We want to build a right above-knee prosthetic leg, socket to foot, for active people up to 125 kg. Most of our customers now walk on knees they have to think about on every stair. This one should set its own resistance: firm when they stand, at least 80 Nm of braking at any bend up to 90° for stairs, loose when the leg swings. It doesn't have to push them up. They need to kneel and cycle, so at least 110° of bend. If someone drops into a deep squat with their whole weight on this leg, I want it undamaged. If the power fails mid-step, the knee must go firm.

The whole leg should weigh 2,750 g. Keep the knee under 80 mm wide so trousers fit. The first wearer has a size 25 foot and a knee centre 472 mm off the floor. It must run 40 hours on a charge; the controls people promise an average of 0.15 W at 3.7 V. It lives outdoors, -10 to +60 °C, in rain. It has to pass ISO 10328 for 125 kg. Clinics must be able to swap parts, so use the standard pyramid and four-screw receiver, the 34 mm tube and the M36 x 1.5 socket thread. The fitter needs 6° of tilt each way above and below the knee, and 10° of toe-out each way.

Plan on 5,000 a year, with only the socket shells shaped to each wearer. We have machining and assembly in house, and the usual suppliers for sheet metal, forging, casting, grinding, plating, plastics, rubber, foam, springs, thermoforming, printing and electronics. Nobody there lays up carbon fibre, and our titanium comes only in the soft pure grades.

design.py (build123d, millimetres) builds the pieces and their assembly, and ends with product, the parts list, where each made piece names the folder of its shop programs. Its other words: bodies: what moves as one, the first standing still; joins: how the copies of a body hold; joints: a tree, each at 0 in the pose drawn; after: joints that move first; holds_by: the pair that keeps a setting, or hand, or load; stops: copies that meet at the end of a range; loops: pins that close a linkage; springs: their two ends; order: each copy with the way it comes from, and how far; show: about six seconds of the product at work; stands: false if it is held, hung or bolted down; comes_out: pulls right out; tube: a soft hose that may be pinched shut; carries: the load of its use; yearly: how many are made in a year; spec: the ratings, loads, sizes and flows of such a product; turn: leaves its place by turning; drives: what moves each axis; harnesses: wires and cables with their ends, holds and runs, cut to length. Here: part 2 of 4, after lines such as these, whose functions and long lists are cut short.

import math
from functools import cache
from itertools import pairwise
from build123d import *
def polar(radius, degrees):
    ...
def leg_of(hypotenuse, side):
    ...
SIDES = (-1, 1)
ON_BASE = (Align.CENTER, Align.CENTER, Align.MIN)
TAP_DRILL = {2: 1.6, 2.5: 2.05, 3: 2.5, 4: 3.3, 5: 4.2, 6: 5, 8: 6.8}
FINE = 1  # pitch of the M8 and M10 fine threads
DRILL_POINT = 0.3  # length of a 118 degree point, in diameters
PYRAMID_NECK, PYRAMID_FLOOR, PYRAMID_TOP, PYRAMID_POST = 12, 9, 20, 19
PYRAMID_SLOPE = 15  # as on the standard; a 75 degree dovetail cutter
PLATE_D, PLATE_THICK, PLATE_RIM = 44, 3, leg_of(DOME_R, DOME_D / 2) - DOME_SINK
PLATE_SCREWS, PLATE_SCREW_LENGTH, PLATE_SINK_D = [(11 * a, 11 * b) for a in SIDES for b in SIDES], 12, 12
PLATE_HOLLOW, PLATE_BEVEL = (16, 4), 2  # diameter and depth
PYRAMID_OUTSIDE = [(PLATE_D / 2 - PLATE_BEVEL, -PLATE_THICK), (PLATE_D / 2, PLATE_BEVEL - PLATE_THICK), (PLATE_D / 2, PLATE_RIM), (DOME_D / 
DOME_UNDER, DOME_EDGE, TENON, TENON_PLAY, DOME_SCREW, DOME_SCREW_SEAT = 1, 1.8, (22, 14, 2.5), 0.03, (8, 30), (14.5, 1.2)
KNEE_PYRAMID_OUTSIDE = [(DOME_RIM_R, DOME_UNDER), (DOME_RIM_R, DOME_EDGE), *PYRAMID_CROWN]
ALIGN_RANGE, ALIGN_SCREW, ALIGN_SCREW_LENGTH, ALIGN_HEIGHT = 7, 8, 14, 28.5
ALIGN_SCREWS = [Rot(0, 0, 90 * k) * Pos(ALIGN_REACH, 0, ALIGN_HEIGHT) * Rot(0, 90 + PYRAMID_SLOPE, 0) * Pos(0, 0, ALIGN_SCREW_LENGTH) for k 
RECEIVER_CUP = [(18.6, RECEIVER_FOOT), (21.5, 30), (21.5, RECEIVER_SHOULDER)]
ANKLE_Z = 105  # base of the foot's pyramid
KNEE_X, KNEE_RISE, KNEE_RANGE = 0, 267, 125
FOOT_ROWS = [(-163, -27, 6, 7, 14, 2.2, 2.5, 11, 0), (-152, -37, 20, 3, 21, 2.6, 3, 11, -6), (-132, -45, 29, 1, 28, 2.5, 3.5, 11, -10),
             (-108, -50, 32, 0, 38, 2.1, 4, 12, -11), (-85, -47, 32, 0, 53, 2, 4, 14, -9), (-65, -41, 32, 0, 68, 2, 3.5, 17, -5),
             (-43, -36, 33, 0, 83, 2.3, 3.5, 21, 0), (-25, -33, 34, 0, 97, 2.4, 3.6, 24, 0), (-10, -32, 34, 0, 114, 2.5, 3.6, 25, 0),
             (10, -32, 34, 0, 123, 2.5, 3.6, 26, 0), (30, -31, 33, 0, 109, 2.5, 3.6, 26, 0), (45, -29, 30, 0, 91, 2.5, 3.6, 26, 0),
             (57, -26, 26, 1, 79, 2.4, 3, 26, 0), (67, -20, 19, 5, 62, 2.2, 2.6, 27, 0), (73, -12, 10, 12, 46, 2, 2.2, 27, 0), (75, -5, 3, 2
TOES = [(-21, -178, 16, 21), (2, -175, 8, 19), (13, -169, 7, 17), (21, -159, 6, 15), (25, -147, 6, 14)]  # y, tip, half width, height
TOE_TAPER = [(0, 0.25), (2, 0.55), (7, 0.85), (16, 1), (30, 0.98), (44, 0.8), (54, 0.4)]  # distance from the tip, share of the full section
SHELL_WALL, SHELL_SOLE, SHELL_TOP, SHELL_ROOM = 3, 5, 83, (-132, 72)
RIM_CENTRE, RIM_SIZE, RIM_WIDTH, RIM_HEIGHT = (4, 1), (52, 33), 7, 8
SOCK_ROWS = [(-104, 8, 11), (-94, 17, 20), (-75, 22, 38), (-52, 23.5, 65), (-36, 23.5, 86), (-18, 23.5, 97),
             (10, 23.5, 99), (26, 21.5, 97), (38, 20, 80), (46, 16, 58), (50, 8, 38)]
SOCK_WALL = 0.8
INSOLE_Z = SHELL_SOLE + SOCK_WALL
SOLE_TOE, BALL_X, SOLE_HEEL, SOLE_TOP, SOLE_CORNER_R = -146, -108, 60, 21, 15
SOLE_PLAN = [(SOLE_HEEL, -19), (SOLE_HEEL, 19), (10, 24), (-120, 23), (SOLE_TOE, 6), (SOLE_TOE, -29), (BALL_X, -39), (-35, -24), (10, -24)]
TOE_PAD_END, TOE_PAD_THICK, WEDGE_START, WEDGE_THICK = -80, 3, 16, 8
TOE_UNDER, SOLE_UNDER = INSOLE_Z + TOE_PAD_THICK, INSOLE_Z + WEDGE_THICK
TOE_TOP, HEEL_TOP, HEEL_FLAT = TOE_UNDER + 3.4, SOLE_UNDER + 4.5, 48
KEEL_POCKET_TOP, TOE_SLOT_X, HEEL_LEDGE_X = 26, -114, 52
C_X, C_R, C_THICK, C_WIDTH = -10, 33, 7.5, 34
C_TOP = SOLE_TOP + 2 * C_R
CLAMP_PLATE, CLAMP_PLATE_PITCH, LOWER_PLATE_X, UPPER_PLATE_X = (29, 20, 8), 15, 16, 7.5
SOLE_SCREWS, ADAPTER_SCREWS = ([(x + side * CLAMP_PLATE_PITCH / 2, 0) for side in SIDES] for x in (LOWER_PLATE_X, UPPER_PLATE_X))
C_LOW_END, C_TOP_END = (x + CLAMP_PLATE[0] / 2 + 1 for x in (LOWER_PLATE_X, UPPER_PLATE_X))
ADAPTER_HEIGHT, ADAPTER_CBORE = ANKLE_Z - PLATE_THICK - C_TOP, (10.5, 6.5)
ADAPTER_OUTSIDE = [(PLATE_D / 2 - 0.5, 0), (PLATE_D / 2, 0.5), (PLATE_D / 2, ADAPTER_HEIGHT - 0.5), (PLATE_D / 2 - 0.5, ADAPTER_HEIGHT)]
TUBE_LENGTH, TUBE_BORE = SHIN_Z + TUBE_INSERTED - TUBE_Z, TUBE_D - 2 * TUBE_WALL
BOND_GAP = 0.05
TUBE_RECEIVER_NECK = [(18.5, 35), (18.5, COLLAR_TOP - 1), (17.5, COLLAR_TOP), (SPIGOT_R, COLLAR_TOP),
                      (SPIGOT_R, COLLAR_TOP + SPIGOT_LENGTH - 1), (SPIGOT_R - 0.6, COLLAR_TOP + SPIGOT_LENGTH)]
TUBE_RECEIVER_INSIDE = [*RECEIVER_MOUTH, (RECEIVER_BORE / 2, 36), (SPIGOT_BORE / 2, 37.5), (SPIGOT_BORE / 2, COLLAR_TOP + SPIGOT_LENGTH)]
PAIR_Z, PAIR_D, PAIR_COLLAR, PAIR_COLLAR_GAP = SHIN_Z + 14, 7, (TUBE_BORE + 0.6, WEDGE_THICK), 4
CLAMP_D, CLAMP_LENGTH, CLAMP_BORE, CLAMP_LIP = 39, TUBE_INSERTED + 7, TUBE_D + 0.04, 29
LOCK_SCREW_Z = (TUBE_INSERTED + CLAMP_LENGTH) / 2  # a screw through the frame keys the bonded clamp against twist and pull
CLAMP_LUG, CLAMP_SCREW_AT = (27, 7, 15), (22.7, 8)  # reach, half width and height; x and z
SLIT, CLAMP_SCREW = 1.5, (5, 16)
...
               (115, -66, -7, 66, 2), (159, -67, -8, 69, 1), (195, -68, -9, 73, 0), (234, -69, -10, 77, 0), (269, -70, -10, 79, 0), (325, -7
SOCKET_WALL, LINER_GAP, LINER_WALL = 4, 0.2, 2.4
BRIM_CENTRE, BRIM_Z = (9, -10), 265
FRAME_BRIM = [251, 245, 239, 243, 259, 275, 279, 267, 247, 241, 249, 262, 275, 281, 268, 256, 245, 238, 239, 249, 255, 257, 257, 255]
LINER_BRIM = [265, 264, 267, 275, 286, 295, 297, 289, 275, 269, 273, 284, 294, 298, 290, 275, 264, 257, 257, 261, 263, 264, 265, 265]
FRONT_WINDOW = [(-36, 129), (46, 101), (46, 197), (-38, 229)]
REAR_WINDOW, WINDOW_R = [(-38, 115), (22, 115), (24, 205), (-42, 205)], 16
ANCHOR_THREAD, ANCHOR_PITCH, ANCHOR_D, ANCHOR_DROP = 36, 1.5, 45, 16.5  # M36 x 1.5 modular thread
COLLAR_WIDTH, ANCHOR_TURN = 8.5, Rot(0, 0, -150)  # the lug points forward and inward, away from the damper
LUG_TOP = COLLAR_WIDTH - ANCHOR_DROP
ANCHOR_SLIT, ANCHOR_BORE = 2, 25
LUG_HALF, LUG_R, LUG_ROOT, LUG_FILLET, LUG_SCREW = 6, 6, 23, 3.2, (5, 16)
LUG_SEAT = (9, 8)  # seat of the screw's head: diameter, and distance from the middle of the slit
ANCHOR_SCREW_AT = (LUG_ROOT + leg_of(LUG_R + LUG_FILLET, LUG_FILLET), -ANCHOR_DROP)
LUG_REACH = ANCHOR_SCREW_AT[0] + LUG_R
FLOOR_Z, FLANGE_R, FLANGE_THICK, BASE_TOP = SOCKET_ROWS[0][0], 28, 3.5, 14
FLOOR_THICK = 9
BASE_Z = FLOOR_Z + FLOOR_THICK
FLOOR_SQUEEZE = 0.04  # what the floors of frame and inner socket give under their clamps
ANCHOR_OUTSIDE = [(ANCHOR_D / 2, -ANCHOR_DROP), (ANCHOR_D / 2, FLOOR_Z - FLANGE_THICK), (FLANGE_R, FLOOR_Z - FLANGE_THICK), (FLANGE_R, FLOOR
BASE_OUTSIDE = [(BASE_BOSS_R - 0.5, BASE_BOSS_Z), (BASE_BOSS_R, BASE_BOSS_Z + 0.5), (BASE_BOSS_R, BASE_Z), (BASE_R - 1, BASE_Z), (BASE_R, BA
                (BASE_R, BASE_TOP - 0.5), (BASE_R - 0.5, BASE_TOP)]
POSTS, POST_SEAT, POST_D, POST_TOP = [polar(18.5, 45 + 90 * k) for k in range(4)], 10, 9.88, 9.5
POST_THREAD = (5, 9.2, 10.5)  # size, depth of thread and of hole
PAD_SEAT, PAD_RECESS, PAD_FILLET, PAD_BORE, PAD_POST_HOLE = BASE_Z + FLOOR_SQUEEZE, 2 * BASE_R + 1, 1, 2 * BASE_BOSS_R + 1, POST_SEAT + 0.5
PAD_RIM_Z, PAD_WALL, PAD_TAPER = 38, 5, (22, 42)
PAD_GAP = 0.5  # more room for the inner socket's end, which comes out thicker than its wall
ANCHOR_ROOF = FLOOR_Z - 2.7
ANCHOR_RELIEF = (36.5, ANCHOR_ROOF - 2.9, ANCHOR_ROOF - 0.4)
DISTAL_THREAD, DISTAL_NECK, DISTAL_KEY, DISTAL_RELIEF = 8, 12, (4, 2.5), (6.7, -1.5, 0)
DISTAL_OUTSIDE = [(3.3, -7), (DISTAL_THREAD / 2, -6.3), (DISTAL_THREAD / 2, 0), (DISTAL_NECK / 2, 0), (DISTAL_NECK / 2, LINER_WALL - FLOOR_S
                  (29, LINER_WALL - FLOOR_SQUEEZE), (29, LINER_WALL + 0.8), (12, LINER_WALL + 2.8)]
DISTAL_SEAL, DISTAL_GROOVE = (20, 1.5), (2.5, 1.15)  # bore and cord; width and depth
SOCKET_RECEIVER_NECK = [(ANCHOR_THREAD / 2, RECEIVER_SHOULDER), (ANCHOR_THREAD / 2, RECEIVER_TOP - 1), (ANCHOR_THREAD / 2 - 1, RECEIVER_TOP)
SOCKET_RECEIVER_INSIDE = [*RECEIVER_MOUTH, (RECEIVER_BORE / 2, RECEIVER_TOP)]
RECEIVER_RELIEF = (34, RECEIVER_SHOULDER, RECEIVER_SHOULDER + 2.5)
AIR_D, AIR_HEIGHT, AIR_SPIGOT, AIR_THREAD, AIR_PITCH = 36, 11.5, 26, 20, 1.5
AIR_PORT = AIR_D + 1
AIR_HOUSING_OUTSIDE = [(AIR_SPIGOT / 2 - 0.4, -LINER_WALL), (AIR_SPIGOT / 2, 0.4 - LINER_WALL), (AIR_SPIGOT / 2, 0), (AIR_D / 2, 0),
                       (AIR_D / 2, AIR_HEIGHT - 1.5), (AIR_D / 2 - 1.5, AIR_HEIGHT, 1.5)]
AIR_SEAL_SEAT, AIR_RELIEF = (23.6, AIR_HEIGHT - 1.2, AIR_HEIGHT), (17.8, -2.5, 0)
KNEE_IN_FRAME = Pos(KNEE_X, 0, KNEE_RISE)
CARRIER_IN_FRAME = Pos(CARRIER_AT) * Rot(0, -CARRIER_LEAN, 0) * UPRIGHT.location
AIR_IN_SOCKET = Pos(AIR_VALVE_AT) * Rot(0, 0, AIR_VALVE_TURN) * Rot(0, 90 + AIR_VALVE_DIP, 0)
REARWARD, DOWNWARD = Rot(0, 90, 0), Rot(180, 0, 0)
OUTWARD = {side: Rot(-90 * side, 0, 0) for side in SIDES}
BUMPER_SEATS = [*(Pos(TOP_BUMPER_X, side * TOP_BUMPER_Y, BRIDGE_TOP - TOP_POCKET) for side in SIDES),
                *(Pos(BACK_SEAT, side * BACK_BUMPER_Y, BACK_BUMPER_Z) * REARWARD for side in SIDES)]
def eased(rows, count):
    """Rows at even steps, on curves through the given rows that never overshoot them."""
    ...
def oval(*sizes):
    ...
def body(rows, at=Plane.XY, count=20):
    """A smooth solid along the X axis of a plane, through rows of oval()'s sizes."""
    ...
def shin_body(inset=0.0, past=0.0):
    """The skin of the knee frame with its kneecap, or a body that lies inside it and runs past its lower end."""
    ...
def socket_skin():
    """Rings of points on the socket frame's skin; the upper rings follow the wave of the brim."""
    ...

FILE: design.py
@cache
def socket_body(inset, pad=0):
    """The socket frame's skin, or a body that lies so far inside it, and at its lower end further in by the wall of a pad."""
    skin, rings, (full, none) = socket_skin(), [], PAD_TAPER
    for k, ring in enumerate(skin):
        points, depth = [], inset + pad * min(max((none - ring[0].Z) / (none - full), 0), 1)
        for j, point in enumerate(ring):
            up = skin[min(k + 1, len(skin) - 1)][j] - skin[max(k - 1, 0)][j]
            point -= (ring[(j + 1) % 24] - ring[j - 1]).cross(up).normalized() * depth
            if k in (0, len(skin) - 1):
                level = SOCKET_ROWS[-1][0] if k else FLOOR_Z + depth + FLOOR_SQUEEZE * (depth > 0)
                point += up * (level - point.Z) / up.Z
            points.append(point)
        rings.append(Wire([Edge.make_spline(points[6:] + points[:6], periodic=True, parameters=list(range(25)))]))
    return Solid.make_loft(rings)


def brim_line(heights, radius):
    """A closed trim line round the socket, through heights at even angles from the rear toward the outer side."""
    points = [Vector(*polar(radius, 360 * k / len(heights)), z) + Vector(*BRIM_CENTRE) for k, z in enumerate(heights)]
    return Edge.make_spline(points, periodic=True, parameters=list(range(len(heights) + 1)))


def above_brim(heights):
    ramp = Face.make_surface_from_curves(brim_line(heights, 55), brim_line(heights, 120))
    return Solid.extrude(ramp, (0, 0, 120))


@cache
def liner_body(inset):
    """The inner socket's skin, or the limb model inside it, with flats for its end and for the valve."""
    with BuildPart() as liner:
        add(socket_body(SOCKET_WALL + LINER_GAP + inset, PAD_WALL + PAD_GAP))
        split(bisect_by=Plane.XY.offset(BASE_TOP + inset), keep=Keep.TOP)
        split(bisect_by=Plane(AIR_IN_SOCKET).offset(-inset), keep=Keep.BOTTOM)
    return liner.part


def toe_body(y, tip, half, high):
    return body([(tip + back, y - half * f, y + half * f, 11 - 9 * f, 11 + (high - 9) * f, 2.3, 2.3, 11) for back, f in TOE_TAPER], count=16)


@cache
def foot_body():
    with BuildPart() as foot:
        add(body(FOOT_ROWS, count=36))
        split(bisect_by=Plane.XY.offset(SHELL_TOP), keep=Keep.BOTTOM)
        for toe in TOES:
            add(toe_body(*toe))
        with BuildPart() as rim:
            with BuildSketch(Plane.XY.offset(SHELL_TOP - RIM_HEIGHT / 2)), Locations(RIM_CENTRE):
                Ellipse(*RIM_SIZE)
            extrude(amount=RIM_HEIGHT)
            fillet(rim.edges().filter_by(GeomType.ELLIPSE), 3)
    return foot.part


@cache
def foot_last():
    """The room in the foot shell: the pocket for the sole spring with its toe slot and heel ledge, and the neck through the rim."""
    wall, slot, ledge = SHELL_WALL, TOE_TOP + SOCK_WALL, HEEL_TOP + SOCK_WALL
    rows = [(x - wall * min(max(x / 60, -0.6), 1), y0 + wall, y1 - wall, z0 + wall, z1 - wall, *shape)
            for x, y0, y1, z0, z1, *shape in eased(FOOT_ROWS, 36) if SHELL_ROOM[0] < x < SHELL_ROOM[1]]
    bed = [(-160, 0), (80, 0), (80, KEEL_POCKET_TOP), (-70, KEEL_POCKET_TOP), (TOE_SLOT_X, slot + 2), (-160, slot + 2)]
    toe_cap = [(-160, slot), (TOE_SLOT_X, slot), (TOE_SLOT_X + 8, 45), (-160, 45)]
    heel_ledge = [(HEEL_LEDGE_X, ledge), (80, ledge), (80, ledge + 40), (HEEL_LEDGE_X, ledge + 3)]
    pocket = keel_prism([(x, max(z + 1, SHELL_SOLE)) for x, z in bed], SOCK_WALL)
    with BuildPart() as last:
        add(Solid.make_loft([oval(*row) for row in rows]))
        split(bisect_by=Plane.XY.offset(SHELL_TOP - 5), keep=Keep.BOTTOM)
        extrude(outline(bed), 60, both=True, mode=Mode.SUBTRACT)
        add(pocket)
        for catch in (toe_cap, heel_ledge):
            extrude(outline(catch), 60, both=True, mode=Mode.SUBTRACT)
        with BuildSketch(Plane.XY.offset(SHELL_TOP - 15)), Locations(RIM_CENTRE):
            Ellipse(RIM_SIZE[0] - RIM_WIDTH, RIM_SIZE[1] - RIM_WIDTH)
        extrude(amount=40)
    return last.part


def keel_prism(side_view, grow=0.0):
    """A body with the sole spring's outline from above, and the given one from the side."""
    plan = rounded(SOLE_PLAN, SOLE_CORNER_R, grow)
    with BuildPart(mode=Mode.PRIVATE) as prism:
        extrude(outline(side_view), 60, both=True)
        extrude(plan, C_TOP, both=True, mode=Mode.INTERSECT)
    return prism.part


def sock_body(inset):
    """The sock lies close round the sole spring and its pads, and stands like a tent over the C spring."""
    rows = [[x, inset - half, half - inset, 7 + inset, crest - inset, 3.4, 5, min(crest / 2 + 3.5, 24)] for x, half, crest in SOCK_ROWS]
    rows[0][0] += inset
    rows[-1][0] -= inset
    grow = SOCK_WALL - inset
    top = [(80, HEEL_TOP), (HEEL_FLAT, HEEL_TOP), (C_LOW_END, SOLE_TOP), (-30, SOLE_TOP), (BALL_X, TOE_TOP), (-160, TOE_TOP)]
    return keel_prism([(-160, INSOLE_Z - grow), (80, INSOLE_Z - grow), *((x, z + grow) for x, z in top)], grow) + body(rows, count=24)


# ---------------------------------------------------------------- sketches and features that pieces share


def outline(points, plane=Plane.XZ):
    """A face through the points; a third number is the radius of an arc to that point, anticlockwise if positive."""
    edges = []
    for a, b in pairwise([*points, points[0][:2]]):
        start, end = Vector(*a[:2]), Vector(*b[:2])
        if len(b) == 3:
            chord = end - start
            bulge = math.copysign(abs(b[2]) - leg_of(b[2], chord.length / 2), b[2])
            edges.append(Edge.make_three_point_arc(start, (start + end) / 2 + chord.normalized().cross(Vector(0, 0, 1)) * bulge, end))
        else:
            edges.append(Edge.make_line(start, end))
    return plane * Face(Wire(edges))


def backward(points):
    """The same outline from its other end."""
    return [points[-1][:2], *((*a[:2], *(-r for r in b[2:])) for a, b in reversed(list(pairwise(points))))]


def half_section(outside, inside=0):
    """Half the section of a turned piece; inside is an outline, or the diameter of a plain bore."""
    if not isinstance(inside, list):
        inside = [(inside / 2, outside[0][1]), (inside / 2, outside[-1][1])]
    return outline([*outside, *backward(inside)])


def groove_section(d, low, high, inside=False):
    other = 0 if inside else d / 2 + 30
    return outline([(d / 2, low), (other, low), (other, high), (d / 2, high)])


def middle(groove):
    return (groove[1] + groove[2]) / 2


def drilled(d, depth, flat=False):
    """What a drill takes out, from the origin down; depth is that of the full diameter."""
    return Solid.revolve(outline([(0, 0), (d / 2, 0), (d / 2, -depth), (0, -depth - (0 if flat else DRILL_POINT * d))]), 360, Axis.Z)


def tapped(d, thread, depth, flat=False, pitch=None):
    """A blind tapped hole, from the origin down."""
    return drilled(d - pitch if pitch else TAP_DRILL[d], depth, flat) + drilled(d, thread, True)


def hex_socket(across, depth):
    return Solid.extrude(outline([polar(across / math.sqrt(3), 60 * k) for k in range(6)], Plane.XY), (0, 0, -depth))


def cut(tool, *places):
    """Takes the tool out of the piece being built, at each place."""
    add([place * tool for place in places], mode=Mode.SUBTRACT)


def slab(x, y, z):
    """A box between two values on each axis."""
    x, y, z = sorted(x), sorted(y), sorted(z)
    return Solid.make_box(x[1] - x[0], y[1] - y[0], z[1] - z[0], Plane((x[0], y[0], z[0])))


def lugged_ring(d, reach, half):
    """The outline of a clamp collar with its lug, whose flanks run tangent into the ring."""
    r = d / 2
    x, y = polar(r, math.degrees(math.atan2(half, reach) + math.acos(r / math.hypot(reach, half))))
    with BuildSketch(mode=Mode.PRIVATE) as ring:
        add(outline([(reach, -half), (reach, half), (x, y), (-r, 0, r), (x, -y, r)], Plane.XY))
        fillet(ring.vertices().group_by(Axis.X)[-1], 2)
    return ring.face()


def rounded(corners, radius, grow=0.0):
    with BuildSketch(mode=Mode.PRIVATE) as shape:
        Polygon(*corners, align=None)
        fillet(shape.vertices(), radius)
        if grow:
            offset(amount=grow)
    return shape.face()


# ---------------------------------------------------------------- foot


def make_foot_shell():
    skin, last = foot_body(), foot_last()
    with BuildPart() as shell:
        add(skin)
        add(last, mode=Mode.SUBTRACT)
    return shell.part


def make_sock():
    with BuildPart() as sock:
        add(sock_body(0))
        add(sock_body(SOCK_WALL), mode=Mode.SUBTRACT)
        cut(drilled(PLATE_D + 1, 19, flat=True), Pos(0, 0, ANKLE_Z))
    return sock.part


def make_sole_spring():
    arch = ((TOE_PAD_END + C_X) / 2, (TOE_UNDER + SOLE_UNDER) / 2)
    leaf = keel_prism([(-160, TOE_UNDER), (TOE_PAD_END, TOE_UNDER), (*arch, 250), (C_X, SOLE_UNDER, -250), (80, SOLE_UNDER), (80, HEEL_TOP),
                       (HEEL_FLAT, HEEL_TOP), (C_LOW_END, SOLE_TOP), (C_X, SOLE_TOP), (arch[0], 17.5, 190), (BALL_X, TOE_TOP, -380), (-160, TOE_TOP)])
    with BuildPart() as spring:
        add(leaf)
        cut(drilled(6.4, SOLE_TOP), *(Pos(x, y, SOLE_TOP) for x, y in SOLE_SCREWS))
    return spring.part


def c_outline():
    inner, middle = C_R - C_THICK, SOLE_TOP + C_R
    return [(C_LOW_END, SOLE_TOP), (C_LOW_END, SOLE_TOP + C_THICK), (C_X, SOLE_TOP + C_THICK),
            (C_X - inner, middle, -inner), (C_X, C_TOP - C_THICK, -inner), (C_TOP_END, C_TOP - C_THICK), (C_TOP_END, C_TOP),
            (C_X, C_TOP), (C_X - C_R, middle, C_R), (C_X, SOLE_TOP, C_R)]


def make_c_spring():
    with BuildPart() as spring:
        extrude(outline(c_outline()), C_WIDTH / 2, both=True)
        cut(drilled(6.4, C_THICK), *(Pos(x, y, SOLE_TOP + C_THICK) for x, y in SOLE_SCREWS), *(Pos(x, y, C_TOP) for x, y in ADAPTER_SCREWS))
    return spring.part


def make_clamp_plate():
    length, width, thick = CLAMP_PLATE
    with BuildPart() as plate:
        with BuildSketch():
            RectangleRounded(length, width, 5)
        extrude(amount=thick)
        with GridLocations(CLAMP_PLATE_PITCH, 0, 2, 1):
            Hole(3)
    return plate.part


def make_heel_wedge():
    plan = rounded(SOLE_PLAN, SOLE_CORNER_R)
    with BuildPart() as wedge:
        with BuildSketch():
            add(plan)
            split(bisect_by=Plane.YZ.offset(WEDGE_START), keep=Keep.TOP)
            with Locations((LOWER_PLATE_X, 0)):
                SlotCenterToCenter(CLAMP_PLATE_PITCH, 12, mode=Mode.SUBTRACT)
        extrude(amount=WEDGE_THICK)
    return wedge.part


def make_toe_pad():
    plan = rounded(SOLE_PLAN, SOLE_CORNER_R)
    with BuildPart() as pad:
        with BuildSketch():
            add(plan)
            split(bisect_by=Plane.YZ.offset(TOE_PAD_END), keep=Keep.BOTTOM)
        extrude(amount=TOE_PAD_THICK)
    return pad.part


def make_foot_adapter():
    with BuildPart() as adapter:
        revolve(half_section(ADAPTER_OUTSIDE), Axis.Z)
        with Locations(*((x, y, ADAPTER_HEIGHT) for x, y in ADAPTER_SCREWS)):
            CounterBoreHole(3.3, ADAPTER_CBORE[0] / 2, ADAPTER_CBORE[1])
        with Locations(*PLATE_SCREWS):
            Hole(2.5)
    return adapter.part


# ---------------------------------------------------------------- modular adapters and tube


def pyramid_blank(outside):
    """A turned dome, with the four flats on its post."""
    flare = (PYRAMID_TOP - PYRAMID_FLOOR) * math.tan(math.radians(PYRAMID_SLOPE))
    flat = [(PYRAMID_NECK / 2, PYRAMID_FLOOR), (PYRAMID_POST, PYRAMID_FLOOR), (PYRAMID_POST, PYRAMID_TOP), (PYRAMID_NECK / 2 + flare, PYRAMID_TOP)]
    with BuildPart(mode=Mode.PRIVATE) as blank:
        revolve(half_section(outside), Axis.Z)
        for k in range(4):
            extrude(Rot(0, 0, 90 * k) * outline(flat), PYRAMID_POST, both=True, mode=Mode.SUBTRACT)
    return blank.part


def make_pyramid():
    with BuildPart() as pyramid:
        add(pyramid_blank(PYRAMID_OUTSIDE))
        cut(drilled(*PLATE_HOLLOW, flat=True), Pos(0, 0, -PLATE_THICK) * DOWNWARD)
        with Locations(*((x, y, PLATE_RIM) for x, y in PLATE_SCREWS)):
            CounterSinkHole(2.65, PLATE_SINK_D / 2, counter_sink_angle=90)
    return pyramid.part


def tenon_outline(grow=0.0):
    with BuildSketch(mode=Mode.PRIVATE) as tenon:
        SlotOverall(TENON[0] + 2 * grow, TENON[1] + 2 * grow, rotation=90)
    return tenon.face()


def make_knee_pyramid():
    with BuildPart() as pyramid:
        add(pyramid_blank(KNEE_PYRAMID_OUTSIDE))
        extrude(Pos(0, 0, DOME_UNDER) * tenon_outline(-TENON_PLAY), -TENON[2])
        with Locations((0, 0, PYRAMID_TOP)):
            CounterBoreHole(DOME_SCREW[0] / 2 + 0.2, DOME_SCREW_SEAT[0] / 2, DOME_SCREW_SEAT[1])
    return pyramid.part


def make_receiver(neck, inside, relief=None):
    with BuildPart() as receiver:
        revolve(half_section(RECEIVER_CUP + neck, inside), Axis.Z)
        if relief:
            revolve(groove_section(*relief), Axis.Z, mode=Mode.SUBTRACT)
        cut(drilled(ALIGN_SCREW, 12, flat=True), *ALIGN_SCREWS)
    return receiver.part


def make_tube_receiver():
    return make_receiver(TUBE_RECEIVER_NECK, TUBE_RECEIVER_INSIDE)


def make_socket_receiver():
    return make_receiver(SOCKET_RECEIVER_NECK, SOCKET_RECEIVER_INSIDE, RECEIVER_RELIEF)


def make_sensor_tube():
    with BuildPart() as tube:
        revolve(half_section(TUBE_OUTSIDE, TUBE_BORE), Axis.Z)
    return tube.part


def make_plug_collar():
    d, thick = PAIR_COLLAR
    with BuildPart() as collar:
        with BuildSketch():
            Circle(d / 2)
            Circle(PAIR_D / 2, mode=Mode.SUBTRACT)
            Rectangle(d, PAIR_COLLAR_GAP, align=(Align.MIN, Align.CENTER), mode=Mode.SUBTRACT)
        extrude(amount=thick)
    return collar.part


def make_tube_clamp():
    reach, half, height = CLAMP_LUG
    collar = lugged_ring(CLAMP_D, reach, half)
    seat = Pos(CLAMP_SCREW_AT[0], half, CLAMP_SCREW_AT[1]) * OUTWARD[1]
    with BuildPart() as clamp:
        revolve(half_section(CLAMP_OUTSIDE), Axis.Z)
        extrude(collar, height)
        revolve(half_section(CLAMP_INSIDE), Axis.Z, mode=Mode.SUBTRACT)
        add(slab((0, 40), (-SLIT / 2, SLIT / 2), (0, height)), mode=Mode.SUBTRACT)
        add(slab((0, 40), (-30, 30), (height, height + SLIT)), mode=Mode.SUBTRACT)
        cut(drilled(5, 25), seat)
        cut(drilled(5.5, half, flat=True), seat)
        cut(drilled(9, 10, flat=True), seat * Pos(0, 0, 10))
        cut(drilled(4, 7), Pos(CLAMP_D / 2, 0, LOCK_SCREW_Z) * REARWARD)
    return clamp.part


# ---------------------------------------------------------------- knee frame and covers


def open_back():
    """A prism across the leg, behind the frame's rear edge."""
    with BuildSketch(mode=Mode.PRIVATE) as zone:
        with BuildLine():
            Spline(*REAR_EDGE)
            Polyline(REAR_EDGE[-1], (REAR_EDGE[-1][0], KNEE_RISE + 40), (REAR_EDGE[0][0], KNEE_RISE + 40), REAR_EDGE[0])
        make_face()
    return Solid.extrude(Plane.XZ.offset(-50) * zone.face(), (0, -100, 0))


def hatch_zone(grow=0.0):
    return Solid.extrude(Plane.YZ.offset(HATCH_X - grow) * rounded(HATCH, 7, grow), (40, 0, 0))


def frame_envelope():
    """The outside of the knee frame as if it were solid."""
    with BuildPart() as envelope:
        add(shin_body())
        add(open_back(), mode=Mode.SUBTRACT)
    return envelope.part


def frame_cheek(side, stock):
    """One cheek with its bearing boss, about the knee axis and before the skin trims it; stock is left on the thrust face."""
    with BuildPart(mode=Mode.PRIVATE) as cheek:
        extrude(outline(CHEEK), 50, both=True)
        extrude(outline([(side * y, z) for y, z in CHEEK_TAPER], Plane.YZ), 60, both=True, mode=Mode.INTERSECT)
        extrude(Pos(0, side * BOSS_Y) * outline(CHEEK_BOSS), CHEEK_Y - BOSS_Y, (0, side, 0))
        add(OUTWARD[side] * Pos(0, 0, THRUST_Y - stock) * Solid.make_cylinder(WASHER_D / 2, 5))
    return cheek.part


def frame_room(stock=0.0):
    """The hollow of the knee frame with its hatch; what is taken out of it here stands in the frame as a boss or rib."""
    hatch, pocket = hatch_zone(), make_bumper(0.3)
    (web, back), (lip, lip_thick), over = BRIDGE_WEB, TOP_FLANGE, BRIDGE_BOTTOM + LOW_FLANGE
    bridge = [(lip, BRIDGE_TOP), (lip, BRIDGE_TOP - lip_thick), (web, BRIDGE_TOP - 8), (web, over + 2), (web - 2, over, -2), (-45, over),
              (-45, BRIDGE_BOTTOM), (back, BRIDGE_BOTTOM), (back, SENSOR_REBATE_Z), (BACK_SEAT, SENSOR_REBATE_Z), (BACK_SEAT, BRIDGE_TOP)]
    sweep_r = NOSE_R + NOSE_GAP
    head_way = [(sweep_r, 0), (sweep_r, sweep_r), (KNEECAP_LIP, sweep_r), (KNEECAP_LIP, leg_of(sweep_r, KNEECAP_LIP)), (-sweep_r, 0, sweep_r)]
    cheeks = [KNEE_IN_FRAME * frame_cheek(side, stock) for side in SIDES]
    bead = Solid.extrude(KNEE_IN_FRAME * outline(BEAD, Plane.XZ.offset(-50)), (0, -100, 0)) - shin_body(BEAD_WALL)
    bead -= slab((0, 60), (-BEAD_Y, BEAD_Y), (0, KNEE_RISE))
    with BuildPart() as room:
        add(shin_body(FRAME_WALL, 1))
        # behind the clamp's seat, water drains out past the tube
        add(slab((-40, HATCH_X), (-40, 40), CLAMP_SEAT), mode=Mode.SUBTRACT)
        Cylinder(CLAMP_D / 2 + BOND_GAP - stock, CLAMP_LENGTH - stock, align=ON_BASE)
        Cylinder(SEAT_BORE / 2, CLAMP_LENGTH + 10, align=ON_BASE)
        add(hatch)
        (low_x, low_z), (high_x, high_z) = COVER_SCREWS
        cut(drilled(7.5, low_x - HATCH_X + 1, flat=True), Pos(low_x, 0, low_z) * REARWARD)
        top = HATCH[2][1]
        lug = [(high_x - 4.5, high_z - 4), (high_x, high_z - 4), (high_x, top), (high_x + 3.5, top), (high_x + 3.5, top + 5), (high_x - 4.5, top + 1)]
        extrude(outline(lug), 3.2, both=True, mode=Mode.SUBTRACT)
        extrude(KNEE_IN_FRAME * outline(head_way), BOSS_Y, both=True)
        extrude(KNEE_IN_FRAME * outline(bridge), CHEEK_Y + 1, both=True, mode=Mode.SUBTRACT)
        with BuildSketch(Plane.XY.offset(KNEE_RISE + BRIDGE_BOTTOM)), Locations((KNEE_X + DRAIN_X, 0)):
            SlotOverall(*DRAIN, rotation=90)
        extrude(amount=LOW_FLANGE)
        with BuildSketch(Plane.YZ.offset(KNEE_X + STOP_FACE + stock)), Locations((0, KNEE_RISE + STOP_Z)):
            SlotOverall(*STOP_LAND)
        extrude(amount=-3, mode=Mode.SUBTRACT)
        add(bead, mode=Mode.SUBTRACT)
        add(cheeks, mode=Mode.SUBTRACT)
        add([KNEE_IN_FRAME * seat * pocket for seat in BUMPER_SEATS])
        for side in SIDES:
            cut(Solid.make_cylinder(PIVOT_BOSS[0] / 2, 10), Pos(PIVOT_X, side * PIVOT_BOSS[1], PIVOT_RISE) * OUTWARD[side])
            extrude(outline([(side * y, z) for y, z in PIVOT_RIB], Plane.YZ.offset(PIVOT_X)), PIVOT_RIB_THICK / 2, both=True, mode=Mode.SUBTRACT)
        low_boss, high_boss = (CARRIER_IN_FRAME * Pos(at) for at in CARRIER_SCREWS)
        cut(drilled(TAB_WIDTH, 10, flat=True), low_boss)
        cut(slab((-3, TAB_WIDTH), (-TAB_WIDTH / 2, TAB_WIDTH / 2), (-10, 0)), high_boss)
    return room.part

def make_knee_frame():
    envelope, room = frame_envelope(), frame_room()
    with BuildPart() as frame:
        add(envelope)
        add(room, mode=Mode.SUBTRACT)
        for side in SIDES:
            cut(Solid.make_cylinder(NEEDLE_SEAT / 2, 40), KNEE_IN_FRAME * OUTWARD[side])
            cut(Solid.make_cylinder(CAP_D / 2 + 0.3, 10), KNEE_IN_FRAME * OUTWARD[side] * Pos(0, 0, CAP_SEAT_Y))
            cut(Solid.make_cylinder(PIVOT_THREAD / 2, 40), Pos(PIVOT_X, 0, PIVOT_RISE) * OUTWARD[side])
            cut(Solid.make_cylinder(PIVOT_SEAT / 2, 10), Pos(PIVOT_X, side * PIVOT_BOSS[2], PIVOT_RISE) * OUTWARD[side])
        cut(Solid.make_cylinder(KEY_HOLE / 2, 30), Pos(CLAMP_SCREW_AT[0], 0, CLAMP_SCREW_AT[1]) * OUTWARD[1])
        cut(tapped(2.5, 4.3, 5), *(CARRIER_IN_FRAME * Pos(at) for at in CARRIER_SCREWS))
        cut(tapped(3, 6, 7.5), *(Pos(x, 0, z) * REARWARD for x, z in COVER_SCREWS))
        cut(drilled(4.1, 5), Pos(HATCH_X, 0, LOCK_SCREW_Z) * REARWARD)
    return frame.part


def port_pad(x, width, taper):
    """An oblong round both sockets, from x to the rear."""
    with BuildPart(mode=Mode.PRIVATE) as pad:
        with BuildSketch(Plane.YZ.offset(x)), Locations((0, PORT_RISE)):
            SlotCenterToCenter(2 * PORT_Y, width)
        extrude(amount=15, taper=taper)
    return pad.part


def screw_pad(x, z, d):
    """A drafted cone round a cover screw, from x to the rear."""
    return Pos(x, 0, z) * REARWARD * Solid.make_cone(d / 2, d / 2 + 10 * math.tan(math.radians(COVER_DRAFT)), 10)


def cover_recesses():
    """What is sunk into the rear cover from outside: the well of the sockets, and the seats of the screws' heads."""
    return [port_pad(PORT_X, 10.5, -COVER_DRAFT), *(screw_pad(x + COVER_GRIP, z, 6.2) for x, z in COVER_SCREWS)]


def make_rear_cover():
    zone, recesses = hatch_zone(-SEAM), cover_recesses()
    pads = [port_pad(PORT_X - PORT_WALL, 14, -COVER_DRAFT), *(screw_pad(x, z, 9) for x, z in COVER_SCREWS)]
    with BuildPart() as cover:
        add(shin_body())
        add(zone, mode=Mode.INTERSECT)
        with BuildPart(mode=Mode.SUBTRACT):
            add(shin_body(FRAME_WALL, 1))
            add(pads, mode=Mode.SUBTRACT)
        add(recesses, mode=Mode.SUBTRACT)
        cut(drilled(PORT_D + 0.2, 8), *(Pos(PORT_X, side * PORT_Y, PORT_RISE) * REARWARD for side in SIDES))
        cut(drilled(TETHER_PEG, 8), *(Pos(PORT_X + 2, side * PORT_Y, PORT_RISE - TETHER) * REARWARD for side in SIDES))
        for x, z in COVER_SCREWS:
            add(slab((x - 5, x), (-5, 5), (z - 5, z + 5)), mode=Mode.SUBTRACT)
            cut(drilled(3.4, 5), Pos(x + COVER_GRIP, 0, z) * REARWARD)
    return cover.part


def head_outline():
    """The knee head from the side: round ear, pyramid seat, nose with its skirt, hub, and the flat heel that ends flexion."""
    along, inner = KNEE_RANGE + OVERTRAVEL - 90, NOSE_R - SKIRT_THICK
    heel = lambda length, off: tuple(a + b for a, b in zip(polar(length, along), polar(off, along - 90)))
    tip = heel(HEEL_LENGTH, HUB_R - HEEL_R)
    ear = (tip[0] - leg_of(EAR_R - HEEL_R, tip[1] - HEAD_SEAT + EAR_R), HEAD_SEAT - EAR_R)
    on_ear = tuple(c + (t - c) * EAR_R / (EAR_R - HEEL_R) for c, t in zip(ear, tip))
    root = (-leg_of(inner - NOSE_FILLET, NOSE_FILLET - NOSE_UNDER), NOSE_UNDER - NOSE_FILLET)
    on_skirt = tuple(v * inner / (inner - NOSE_FILLET) for v in root)
    throat = (-leg_of(HUB_R + NOSE_FILLET, NOSE_FILLET - NOSE_UNDER), NOSE_UNDER - NOSE_FILLET)
    on_hub = tuple(v * HUB_R / (HUB_R + NOSE_FILLET) for v in throat)
    return [heel(HEEL_LENGTH, HUB_R), (*on_ear, HEEL_R), (ear[0], HEAD_SEAT, EAR_R), (-leg_of(NOSE_R, HEAD_SEAT), HEAD_SEAT), (*polar(NOSE_R, SKIRT_END), NOSE_R),
            (*polar(inner, SKIRT_END), SKIRT_THICK / 2 + 0.01), (*on_skirt, -inner), (root[0], NOSE_UNDER, -NOSE_FILLET), (throat[0], NOSE_UNDER),
            (*on_hub, -NOSE_FILLET), (*heel(0, HUB_R), HUB_R)]


def make_knee_head():
    with BuildPart() as head:
        extrude(outline(head_outline()), HEAD_HALF, both=True)
        for x, z, d in ((0, 0, SHAFT_D), (*CRANK_AT, CRANK_SEAT), HEAD_HOLLOW):
            cut(drilled(d, 2 * HEAD_HALF), Pos(x, HEAD_HALF, z) * OUTWARD[1])
        cut(drilled(MAGNET_D + 0.1, MAGNET_THICK + 0.1, flat=True), Pos(0, HEAD_HALF, 0) * OUTWARD[1])
        add(slab((EYE_SLOT_X, 40), (-EYE_SLOT / 2, EYE_SLOT / 2), (-30, 30)), mode=Mode.SUBTRACT)
        extrude(Pos(0, 0, HEAD_SEAT) * tenon_outline(), -MORTISE_DEPTH, mode=Mode.SUBTRACT)
        cut(tapped(*HEAD_THREAD, flat=True), Pos(0, 0, HEAD_SEAT))
        cut(drilled(PIN_SCREW[0], PIN_SCREW_REACH), PIN_SCREW_AXIS * Pos(0, 0, PIN_SCREW_REACH + 1))
        cut(drilled(*SHAFT_SCREW_WELL), SHAFT_SCREW_MOUTH)
        cut(drilled(5, NOSE_R - 2), SHAFT_SCREW_MOUTH)
    return head.part


def make_main_shaft():
    with BuildPart() as shaft:
        revolve(half_section(SHAFT_OUTSIDE, SHAFT_THREAD[0] - FINE), Axis.Z)
        cut(drilled(*SHAFT_THREAD, flat=True), Pos(0, 0, SHAFT_HALF), Pos(0, 0, -SHAFT_HALF) * DOWNWARD)
        height, width = SHAFT_FLAT
        add(slab((-6, 6), (-height, -SHAFT_D), (SHAFT_SCREW_Y - width / 2, SHAFT_SCREW_Y + width / 2)), mode=Mode.SUBTRACT)
    return shaft.part


def make_pivot_cap():
    return make_keyed_plug(CAP_OUTSIDE, CAP_RELIEF, CAP_KEY)


def make_ring(d, bore, length):
    with BuildPart() as ring:
        Cylinder(d / 2, length, align=ON_BASE)
        if bore:
            Hole(bore / 2)
    return ring.part


def make_thrust_washer():
    return make_ring(WASHER_D, WASHER_BORE, WASHER_THICK)


def make_bumper(grow=0.0):
    with BuildPart() as bumper:
        with BuildSketch():
            RectangleRounded(BUMPER[0] + 2 * grow, BUMPER[1] + 2 * grow, 2 + grow)
        extrude(amount=BUMPER_THICK)
    return bumper.part


def make_keyed_plug(outside, relief, key):
    """A turned screw with a broached hexagon socket."""
    top = Pos(0, 0, outside[-1][1])
    with BuildPart() as plug:
        revolve(half_section(outside), Axis.Z)
        revolve(groove_section(*relief), Axis.Z, mode=Mode.SUBTRACT)
        cut(hex_socket(*key), top)
        cut(drilled(key[0] + 0.1, key[1] + 0.5), top)
    return plug.part


def make_pivot_pin():
    return make_keyed_plug(PIN_OUTSIDE, PIN_RELIEF, PIN_KEY)


def carrier_plan(inset, z):
    """The box's outline at its parting, or one that lies inside it, at a height."""
    (start, end), half = CARRIER_ENDS, CARRIER_HALF - inset
    with BuildSketch(mode=Mode.PRIVATE) as plan:
        RectangleRounded(end - start - 2 * inset, 2 * half, max(CARRIER_CORNER_R - inset, 0.5))
    return Pos((start + end) / 2, 0, z) * plan.face()


def carrier_bevels(inset):
    """The corners that come off along the floor, where the box follows the frame's front wall."""
    y = CARRIER_HALF - CARRIER_BEVEL - inset * math.sqrt(2)
    return [Solid.extrude(outline([(side * (y - 1), -1), (side * (y + 9), -1), (side * (y + 9), 9)], Plane.YZ.offset(-100)), (200, 0, 0)) for side in SIDES]


def carrier_room():
    """The inside of the box, round the three bosses of the board."""
    inset = CARRIER_WALL + (CARRIER_PARTING - CARRIER_FLOOR) * math.tan(math.radians(CARRIER_DRAFT))
    boss = half_section([(2.9, CARRIER_FLOOR), (2.4, CARRIER_FLOOR + 0.5, -0.5), (2.3, BOARD_Z)], [(0.83, CARRIER_FLOOR), (0.88, BOARD_Z)])
    with BuildPart(mode=Mode.PRIVATE) as room:
        extrude(carrier_plan(inset, CARRIER_FLOOR), CARRIER_HEIGHT, taper=-CARRIER_DRAFT)
        add(carrier_bevels(CARRIER_WALL), mode=Mode.SUBTRACT)
        fillet([edge for edge in room.edges() if edge.bounding_box().max.Z < CARRIER_PARTING], 0.8)
        cut(Solid.revolve(boss, 360, Axis.Z), *(Pos(BOARD_X + x, y) for x, y in BOARD_HOLES))
    return room.part


def carrier_tabs():
    """The undersides of the tabs that reach from the box's ends to its two screws."""
    with BuildSketch(mode=Mode.PRIVATE) as tab:
        SlotCenterToCenter(TAB_WIDTH - 2, TAB_WIDTH)
    return [Pos(x - math.copysign(TAB_WIDTH / 2 - 1, x), y, z) * tab.face() for x, y, z in CARRIER_SCREWS]


def make_carrier():
    room, (width, reach, height), z = carrier_room(), BARB, CARRIER_PARTING
    barb = outline([(-0.5, z), (reach, z), (reach, z + 0.6), (-0.5, z + height)])
    with BuildPart() as carrier:
        extrude(carrier_plan(0, z), CARRIER_HEIGHT - z, taper=CARRIER_DRAFT)
        extrude(-carrier_plan(0, z), z, taper=CARRIER_DRAFT)
        add(carrier_bevels(0), mode=Mode.SUBTRACT)
        extrude(carrier_tabs(), CARRIER_FLOOR)
        with BuildSketch(), Locations(*(screw[:2] for screw in CARRIER_SCREWS)):
            SlotCenterToCenter(TAB_SLOT, 2.9)
        extrude(amount=z, mode=Mode.SUBTRACT)
        add(room, mode=Mode.SUBTRACT)
        extrude([place * barb for place in LATCHES], width / 2, both=True)
        extrude([place * notch_outline(d) for place, d in NOTCHES.values()], 1, both=True, mode=Mode.SUBTRACT)
    return carrier.part


def notch_outline(d):
    """The notch round a lead and its grommet; it widens toward the rim."""
    half, high = d / 2 + GROMMET_WALL, LID_Z - LEAD_Z
    wide = half + (half + high) * math.tan(math.radians(LATCH_DRAFT))
    return outline([(-half, -half), (half, -half), (wide, high), (-wide, high)], Plane.YZ)


def make_lid_gasket():
    """A ring that is stretched round the lid's lip; its grommets are pushed down over the leads, and grip them."""
    inset = (CARRIER_WALL - GASKET_WIDTH) / 2
    with BuildPart() as gasket:
        extrude(carrier_plan(inset, LID_Z), -GASKET_THICK)
        extrude(carrier_plan(inset + GASKET_WIDTH, LID_Z), -GASKET_THICK, mode=Mode.SUBTRACT)
        for place, d in NOTCHES.values():
            extrude(place * notch_outline(d), GASKET_WIDTH / 2, both=True)
            with BuildSketch(Plane(place * Plane.YZ.location)):
                Circle(d / 2)
                Rectangle(GROMMET_SPLIT, d + GROMMET_WALL, align=(Align.CENTER, Align.MAX))
            extrude(amount=GASKET_WIDTH, both=True, mode=Mode.SUBTRACT)
    return gasket.part


def latch():
    """A sprung loop that hangs from the lid's edge, with X outward; its bar catches under a barb of the box."""
    slope, foot = math.tan(math.radians(LATCH_DRAFT)), CARRIER_PARTING - LATCH_BAR
    inner = lambda z: LID_OVERHANG + (LID_Z - z) * slope
    across = lambda width, low, way: outline([(-width / 2, low), (width / 2, low), (width / 2 + way * (LID_TOP - low) * slope, LID_TOP),
                                              (-width / 2 - way * (LID_TOP - low) * slope, LID_TOP)], Plane.YZ)
    side = [(inner(foot), foot), (inner(foot) + LATCH_THICK, foot), (inner(LID_Z) + LATCH_THICK, LID_Z), (-0.3, LID_TOP, 1.5), (-0.3, LID_Z), (inner(LID_Z), LID_Z)]
    with BuildPart(mode=Mode.PRIVATE) as catch:
        extrude(outline(side), LATCH_WIDTH, both=True)
        extrude(across(LATCH_WIDTH, foot, -1), 5, both=True, mode=Mode.INTERSECT)
        extrude(across(LATCH_WINDOW, CARRIER_PARTING, 1), 5, both=True, mode=Mode.SUBTRACT)
    return catch.part


def make_carrier_lid():
    catch, (thick, height), inset = latch(), LID_LIP, CARRIER_WALL + 0.1
    with BuildPart() as lid:
        extrude(carrier_plan(inset, LID_Z), -height)
        with BuildPart(mode=Mode.SUBTRACT) as recess:
            extrude(carrier_plan(inset + thick, LID_Z), -height)
            fillet(recess.edges().group_by(Axis.Z)[-1], 0.4)
        extrude(carrier_plan(-LID_OVERHANG, LID_Z), LID_THICK)
        add([place * catch for place in LATCHES])
        with Locations((*SOUND_PORT_AT, LID_TOP)):
            Hole(SOUND_PORT / 2)
    return lid.part


def make_main_board():
    with BuildPart() as board:
        Box(*BOARD, align=ON_BASE)
        with Locations(*BOARD_HOLES):
            Hole(BOARD_HOLE / 2)
    return board.part


# ---------------------------------------------------------------- damper


def barrel_outline():
    """The cylinder from above: round in front, with a flat pad for the valve block behind."""
    r = BARREL_D / 2
    return [(BLOCK_FACE, -BLOCK_HALF), (BLOCK_FACE, BLOCK_HALF), (8, BLOCK_HALF), polar(r, 101), (-r, 0, r), (*polar(r, -101), r), (8, -BLOCK_HALF)]


def riser_outline():
    """The cylinder over the valve block, where the pad goes on only round the riser."""
    r = BARREL_D / 2
    return [(BLOCK_FACE, -1), (BLOCK_FACE, 11), (13, r), (0, r), (-r, 0, r), (*polar(r, -30), r)]


def trunnion_outline():
    x, y = TRUNNION[0] / 2, TRUNNION[1] / 2
    return rounded([(-x, -y), (x, -y), (x, y), (-x, y)], 6)


def make_cylinder():
    trunnion = trunnion_outline()
    on_pad = lambda y, z: Pos(BLOCK_FACE, y, z) * REARWARD
    with BuildPart() as cylinder:
        extrude(trunnion, TRUNNION[2], both=True)
        Cylinder(WAIST_D / 2, BARREL_Z, align=ON_BASE)
        with Locations((0, 0, CYLINDER_BOTTOM)):
            Cylinder(TAIL_D / 2, -CYLINDER_BOTTOM, align=ON_BASE)
        extrude(outline(barrel_outline(), Plane.XY.offset(BARREL_Z)), BLOCK_TOP - BARREL_Z)
        extrude(outline(riser_outline(), Plane.XY.offset(BLOCK_TOP)), PAD_TOP - BLOCK_TOP)
        with Locations((0, 0, PAD_TOP)):
            Cylinder(BARREL_D / 2, CYLINDER_TOP - PAD_TOP, align=ON_BASE)
        for bore, ring in ((WORKING_BORE, TOP_RING), (STORE_INSIDE, BOTTOM_RING)):
            revolve(half_section(bore), Axis.Z, mode=Mode.SUBTRACT)
            revolve(groove_section(*ring, inside=True), Axis.Z, mode=Mode.SUBTRACT)
        revolve(half_section(GLAND_LEAD_IN), Axis.Z, mode=Mode.SUBTRACT)
        cut(drilled(BUSH_D, BUSH_SEAT, flat=True), *(Pos(0, side * TRUNNION[1] / 2, 0) * OUTWARD[side] for side in SIDES))
        for y, z, d, depth in CYLINDER_PORTS:
            cut(drilled(d, depth), on_pad(y, z))
        with BuildSketch(Plane.YZ.offset(BLOCK_FACE)), Locations(*LINKS):
            SlotCenterToCenter(LINK_LENGTH, LINK_CHANNEL[0], rotation=90)
        extrude(amount=-LINK_CHANNEL[1], mode=Mode.SUBTRACT)
        cut(drilled(RELIEF_D, BORE_FLOOR - STORE_TOP), Pos(0, 0, BORE_FLOOR))
        cut(drilled(RISER_D, RISER_DEPTH), Pos(*RISER_AT, PAD_TOP))
        # a scallop cut from inside the bore opens the riser into the upper chamber
        with Locations((*SCALLOP_AT, UPPER_PORT_Z)):
            Cylinder(SCALLOP[0] / 2, SCALLOP[1], mode=Mode.SUBTRACT)
        cut(tapped(*PAD_THREADS), *(on_pad(y, z) for y, z in BLOCK_SCREWS))
        cut(tapped(*LEAD_CLIP_THREAD), Pos(LEAD_CLIP_AT) * REARWARD)
    return cylinder.part


def make_valve_block():
    from_below = [Pos(VALVE_X, side * VALVE_Y, BLOCK_BOTTOM) * DOWNWARD for side in SIDES]
    from_above = [Pos(VALVE_X, side * VALVE_Y, BLOCK_TOP) for side in SIDES]
    on_face = lambda y, z: Pos(BLOCK_FACE, y, z) * Rot(0, -90, 0)
    with BuildPart() as block:
        add(slab((BLOCK_FACE, BLOCK_BACK), (-BLOCK_HALF, BLOCK_HALF), (BLOCK_BOTTOM, BLOCK_TOP)))
        chamfer(block.edges().filter_by(Axis.Z).group_by(Axis.X)[-1], BLOCK_BEVEL)
        for d, top, flat in VALVE_STEPS:
            cut(drilled(d, top - BLOCK_BOTTOM, flat), *from_below)
        cut(tapped(CHECK_THREAD, CHECK_PLUG + 1, BLOCK_TOP - CHECK_FLOOR, pitch=FINE), *from_above)
        cut(drilled(OIL_WAY, BLOCK_TOP - VALVE_TOP + 1), *from_above)
        cut(drilled(RISER_D, STORE_WAY_DEPTH), Pos(STORE_WAY_X, 0, BLOCK_TOP))
        cut(tapped(FILL_PLUG, 6.5, GALLERY_DEPTH), Pos(GALLERY_X, BLOCK_HALF, GALLERY_Z) * OUTWARD[1])
        for places, d, depth in BLOCK_PORTS:
            cut(drilled(d, depth), *(on_face(y, z) for y, z in places))
        cut(drilled(3.4, BLOCK_THICK), *(on_face(y, z) for y, z in BLOCK_SCREWS))
        cut(drilled(3, 7), *(Pos(VALVE_X, side * BLOCK_HALF, SERVO_SCREW_Z) * OUTWARD[side] for side in SIDES))
        cut(tapped(*OIL_SENSOR_THREAD), Pos(BLOCK_BACK, 0, OIL_SENSOR_Z) * REARWARD)
        with BuildSketch(Plane.YZ.offset(BLOCK_BACK)), Locations(*((y + math.copysign(3, y), z) for y, z in BLOCK_SCREWS)):
            SlotCenterToCenter(6, BLOCK_NOTCH[0])
        extrude(amount=-BLOCK_NOTCH[1], mode=Mode.SUBTRACT)
        with BuildSketch(Plane.YZ.offset(BLOCK_FACE)):
            with Locations(*LINKS):
                SlotCenterToCenter(LINK_LENGTH, 2 * LINK_SEAL_R + FACE_GROOVE[0], rotation=90)
                SlotCenterToCenter(LINK_LENGTH, 2 * LINK_SEAL_R - FACE_GROOVE[0], rotation=90, mode=Mode.SUBTRACT)
            with Locations((0, STORE_PORT_Z)):
                Circle(ROUND_POCKET_D / 2)
        extrude(amount=FACE_GROOVE[1], mode=Mode.SUBTRACT)
    return block.part


def make_rotary_valve():
    port = INLET_Z - VALVE_Z
    angle, depth, width = METERING
    with BuildPart() as valve:
        revolve(half_section(VALVE_OUTSIDE), Axis.Z)
        revolve(groove_section(*DRAIN_GROOVE), Axis.Z, mode=Mode.SUBTRACT)
        cut(drilled(OIL_WAY, VALVE_HOLLOW), Pos(0, 0, VALVE_LENGTH))
        cut(drilled(CROSS_PORT, VALVE_D), Pos(VALVE_D / 2, 0, port) * REARWARD)
        cut(drilled(DRAIN_D, VALVE_D / 2), Pos(0, VALVE_D / 2, middle(DRAIN_GROOVE)) * OUTWARD[1])
        cut(slab((depth - VALVE_R, -5), (-5, 5), (port - width / 2, port + width / 2)), Rot(0, 0, -angle), Rot(0, 0, 180 - angle))
        add(slab((-STEM_FLAT, -5), (-5, 5), (-STEM_LENGTH, -STEM_GUIDE)), mode=Mode.SUBTRACT)
    return valve.part


def d_hole():
    """Corners of the coupling's hole, which fits a 3 mm shaft with a flat."""
    r, flat = STEM_D / 2 + 0.03, STEM_FLAT + 0.02
    end = 180 - math.degrees(math.acos(flat / r))
    return [polar(r, end * k / 8) for k in range(-8, 9)]


def make_coupling():
    with BuildPart() as coupling:
        revolve(half_section(COUPLING_OUTSIDE), Axis.Z)
        extrude(outline(d_hole(), Plane.XY), COUPLING[1], mode=Mode.SUBTRACT)
        cut(drilled(COUPLING_SCREW[0], COUPLING[0] / 2, flat=True), *COUPLING_MOUTHS)
    return coupling.part


def make_turned(outside, inside=0, grooves=(), inner_grooves=()):
    with BuildPart() as piece:
        revolve(half_section(outside, inside), Axis.Z)
        for groove in grooves:
            revolve(groove_section(*groove), Axis.Z, mode=Mode.SUBTRACT)
        for groove in inner_grooves:
            revolve(groove_section(*groove, inside=True), Axis.Z, mode=Mode.SUBTRACT)
    return piece.part


def make_valve_bush():
    with BuildPart() as bush:
        revolve(half_section(VALVE_BUSH_OUTSIDE, STEM_D), Axis.Z)
        for groove in VALVE_BUSH_GROOVES:
            revolve(groove_section(*groove), Axis.Z, mode=Mode.SUBTRACT)
        cut(drilled(VALVE_D, VALVE_TOP - VALVE_Z, flat=True), Pos(0, 0, VALVE_BUSH_LENGTH))
        cut(drilled(*STEM_SEAL_SEAT, flat=True), Pos(0, 0, STEM_GUIDE))
        cut(drilled(CROSS_PORT, SLEEVE_BORE), Pos(SLEEVE_BORE / 2, 0, INLET_Z - VALVE_BUSH_Z) * REARWARD)
    return bush.part


def make_relief_body():
    with BuildPart() as valve:
        revolve(half_section(RELIEF_OUTSIDE, RELIEF_SEAT), Axis.Z)
        cut(tapped(*RELIEF_THREAD), Pos(0, 0, -RELIEF_LENGTH) * DOWNWARD)
        cut(drilled(RELIEF_OUTLET[0], RELIEF_D), Pos(RELIEF_D / 2, 0, RELIEF_OUTLET[1]) * REARWARD)
    return valve.part


def make_gland_cap():
    return make_turned(GLAND_OUTSIDE, GLAND_INSIDE, [GLAND_GROOVE], [ROD_GROOVE])


def make_end_cap():
    return make_turned(END_CAP_OUTSIDE, VENT_D, inner_grooves=[(END_CAP_HOLLOW, END_CAP_THICK, END_CAP_POST)])


def make_piston():
    return make_turned(PISTON_OUTSIDE, ROD_THREAD, [PISTON_GROOVE, GUIDE_GROOVE], [PILOT_SEAT])


def make_accumulator_piston():
    with BuildPart() as piston:
        revolve(half_section(STORE_OUTSIDE), Axis.Z)
        revolve(groove_section(*STORE_GROOVE), Axis.Z, mode=Mode.SUBTRACT)
        cut(drilled(*STORE_HOLLOW, flat=True), Pos(0, 0, STORE_CROWN))
        cut(tapped(*DRAW_THREAD), Pos(0, 0, STORE_STEM) * DOWNWARD)
    return piston.part


def make_piston_rod():
    return make_turned(ROD_OUTSIDE, 0, ROD_RELIEFS)


def make_check_plug():
    return make_keyed_plug(CHECK_PLUG_OUTSIDE, CHECK_PLUG_RELIEF, CHECK_PLUG_KEY)


def make_coil(spring):
    return make_ring(spring["outer"], spring["outer"] - 2 * spring["wire"], spring["fitted_length"])


def make_accumulator_spring():
    return make_coil(STORE_SPRING)


def make_check_spring():
    return make_coil(CHECK_SPRING)


def make_relief_spring():
    return make_coil(RELIEF_SPRING)


def eye_outline():
    half, blend = EYE_WIDTH / 2, 6
    drop = leg_of(EYE_R + blend, half + blend)
    x, z = (v * EYE_R / (EYE_R + blend) for v in (half + blend, -drop))
    return [(-half, -EYE_LENGTH), (half, -EYE_LENGTH), (half, -drop), (x, z, -blend), (0, EYE_R, EYE_R), (-x, z, EYE_R), (-half, -drop, -blend)]


def make_rod_eye():
    with BuildPart() as eye:
        extrude(outline(eye_outline()), EYE_WIDTH / 2, both=True)
        cut(drilled(BUSH_D, EYE_WIDTH), Pos(0, EYE_WIDTH / 2, 0) * OUTWARD[1])
        cut(drilled(ROD_THREAD, EYE_LENGTH), Pos(0, 0, -EYE_LENGTH) * DOWNWARD)
    return eye.part


# ---------------------------------------------------------------- socket


def lug_outline():
    """The anchor's collar and clamp lug from the side."""
    (x, z), slope = ANCHOR_SCREW_AT, 35
    on_lug = lambda degrees: tuple(c + v for c, v in zip(ANCHOR_SCREW_AT, polar(LUG_R, degrees)))
    under, over = on_lug(180 + math.degrees(math.asin(LUG_FILLET / (LUG_R + LUG_FILLET)))), on_lug(90 - slope)
    return outline([(-x, z), (LUG_ROOT, z), (*under, -LUG_FILLET), (*on_lug(-45), LUG_R), (*over, LUG_R),
                    (over[0] - (LUG_TOP - over[1]) / math.tan(math.radians(slope)), LUG_TOP), (-x, LUG_TOP)])

def anchor_plan():
    return lugged_ring(ANCHOR_D, LUG_REACH + 3, LUG_HALF)


def make_socket_anchor():
    collar, seat = anchor_plan(), Pos(ANCHOR_SCREW_AT[0], -LUG_SEAT[1], ANCHOR_SCREW_AT[1]) * OUTWARD[-1]
    with BuildPart() as anchor:
        extrude(collar, -ANCHOR_DROP - LUG_R - 1)
        extrude(lug_outline(), ANCHOR_D, both=True, mode=Mode.INTERSECT)
        with BuildSketch(Plane.XY.offset(LUG_TOP)):
            add(collar)
            Circle(FLANGE_R, mode=Mode.INTERSECT)
        extrude(amount=FLOOR_Z - LUG_TOP)
        revolve(half_section(ANCHOR_OUTSIDE), Axis.Z)
        with Locations(*((x, y, FLOOR_Z) for x, y in POSTS)):
            Cylinder(POST_D / 2, POST_TOP - FLOOR_Z, align=ON_BASE)
        cut(tapped(*POST_THREAD), *(Pos(x, y, POST_TOP) for x, y in POSTS))
        cut(drilled(ANCHOR_THREAD, ANCHOR_DROP + ANCHOR_ROOF, flat=True), Pos(0, 0, -ANCHOR_DROP) * DOWNWARD)
        revolve(groove_section(*ANCHOR_RELIEF, inside=True), Axis.Z, mode=Mode.SUBTRACT)
        Hole(ANCHOR_BORE / 2)
        add(slab((0, 40), (-ANCHOR_SLIT / 2, ANCHOR_SLIT / 2), (-ANCHOR_DROP - LUG_R - 1, POST_TOP)), mode=Mode.SUBTRACT)
        cut(drilled(LUG_SCREW[0], 25), seat)
        cut(drilled(LUG_SCREW[0] + 0.5, LUG_SEAT[1], flat=True), seat)
        cut(drilled(LUG_SEAT[0], 10, flat=True), seat * Pos(0, 0, 10))
    return anchor.part


def make_socket_base():
    with BuildPart() as base:
        revolve(half_section(BASE_OUTSIDE, DISTAL_THREAD), Axis.Z)
        cut(drilled(POST_SEAT, POST_TOP - BASE_Z, flat=True), *(Pos(x, y, BASE_Z) * DOWNWARD for x, y in POSTS))
        with Locations(*((x, y, BASE_TOP) for x, y in POSTS)):
            CounterSinkHole(2.65, PLATE_SINK_D / 2, counter_sink_angle=90)
    return base.part


def make_socket_frame():
    front, rear = rounded(FRONT_WINDOW, WINDOW_R), rounded(REAR_WINDOW, WINDOW_R)
    with BuildPart() as frame:
        add(socket_body(0))
        add(above_brim(FRAME_BRIM), mode=Mode.SUBTRACT)
        add(socket_body(SOCKET_WALL), mode=Mode.SUBTRACT)
        extrude(Plane.YZ * front, -100, mode=Mode.SUBTRACT)
        extrude(Plane.YZ * rear, 100, mode=Mode.SUBTRACT)
        cut(drilled(POST_SEAT, SOCKET_WALL + 1, flat=True), *(ANCHOR_TURN * Pos(x, y, FLOOR_Z) * DOWNWARD for x, y in POSTS))
        cut(drilled(AIR_PORT, 20, flat=True), AIR_IN_SOCKET * Pos(0, 0, 14))
    return frame.part


def make_floor_pad():
    with BuildPart() as pad:
        add(socket_body(SOCKET_WALL))
        split(bisect_by=Plane.XY.offset(PAD_RIM_Z), keep=Keep.BOTTOM)
        with BuildPart(mode=Mode.SUBTRACT):
            add(socket_body(SOCKET_WALL, PAD_WALL))
            split(bisect_by=Plane.XY.offset(BASE_TOP), keep=Keep.TOP)
        cut(drilled(PAD_RECESS, BASE_TOP - PAD_SEAT, flat=True), Pos(0, 0, BASE_TOP))
        fillet(pad.edges().filter_by(GeomType.CIRCLE).sort_by(Axis.Z)[0], PAD_FILLET)
        cut(drilled(PAD_BORE, FLOOR_THICK), Pos(0, 0, PAD_SEAT))
        cut(drilled(PAD_POST_HOLE, FLOOR_THICK), *(ANCHOR_TURN * Pos(x, y, PAD_SEAT) for x, y in POSTS))
        cut(drilled(AIR_PORT, 20, flat=True), AIR_IN_SOCKET * Pos(0, 0, 14))
    return pad.part


def make_inner_socket():
    skin, limb = liner_body(0), liner_body(LINER_WALL)
    with BuildPart() as liner:
        add(skin)
        add(above_brim(LINER_BRIM), mode=Mode.SUBTRACT)
        add(limb, mode=Mode.SUBTRACT)
        cut(drilled(AIR_SPIGOT + 0.1, 10, flat=True), AIR_IN_SOCKET * Pos(0, 0, 2))
        cut(drilled(DISTAL_NECK + 0.5, 5), Pos(0, 0, BASE_TOP) * DOWNWARD)
    return liner.part


def make_distal_plate():
    blank, (width, depth) = make_keyed_plug(DISTAL_OUTSIDE, DISTAL_RELIEF, DISTAL_KEY), DISTAL_GROOVE
    with BuildPart() as plate:
        add(blank)
        with BuildSketch(Plane.XY.offset(LINER_WALL - FLOOR_SQUEEZE)):
            Circle((sum(DISTAL_SEAL) + width) / 2)
            Circle((sum(DISTAL_SEAL) - width) / 2, mode=Mode.SUBTRACT)
        extrude(amount=depth, mode=Mode.SUBTRACT)
    return plate.part


def make_air_valve_housing():
    return make_turned(AIR_HOUSING_OUTSIDE, AIR_THREAD, inner_grooves=[AIR_SEAL_SEAT])
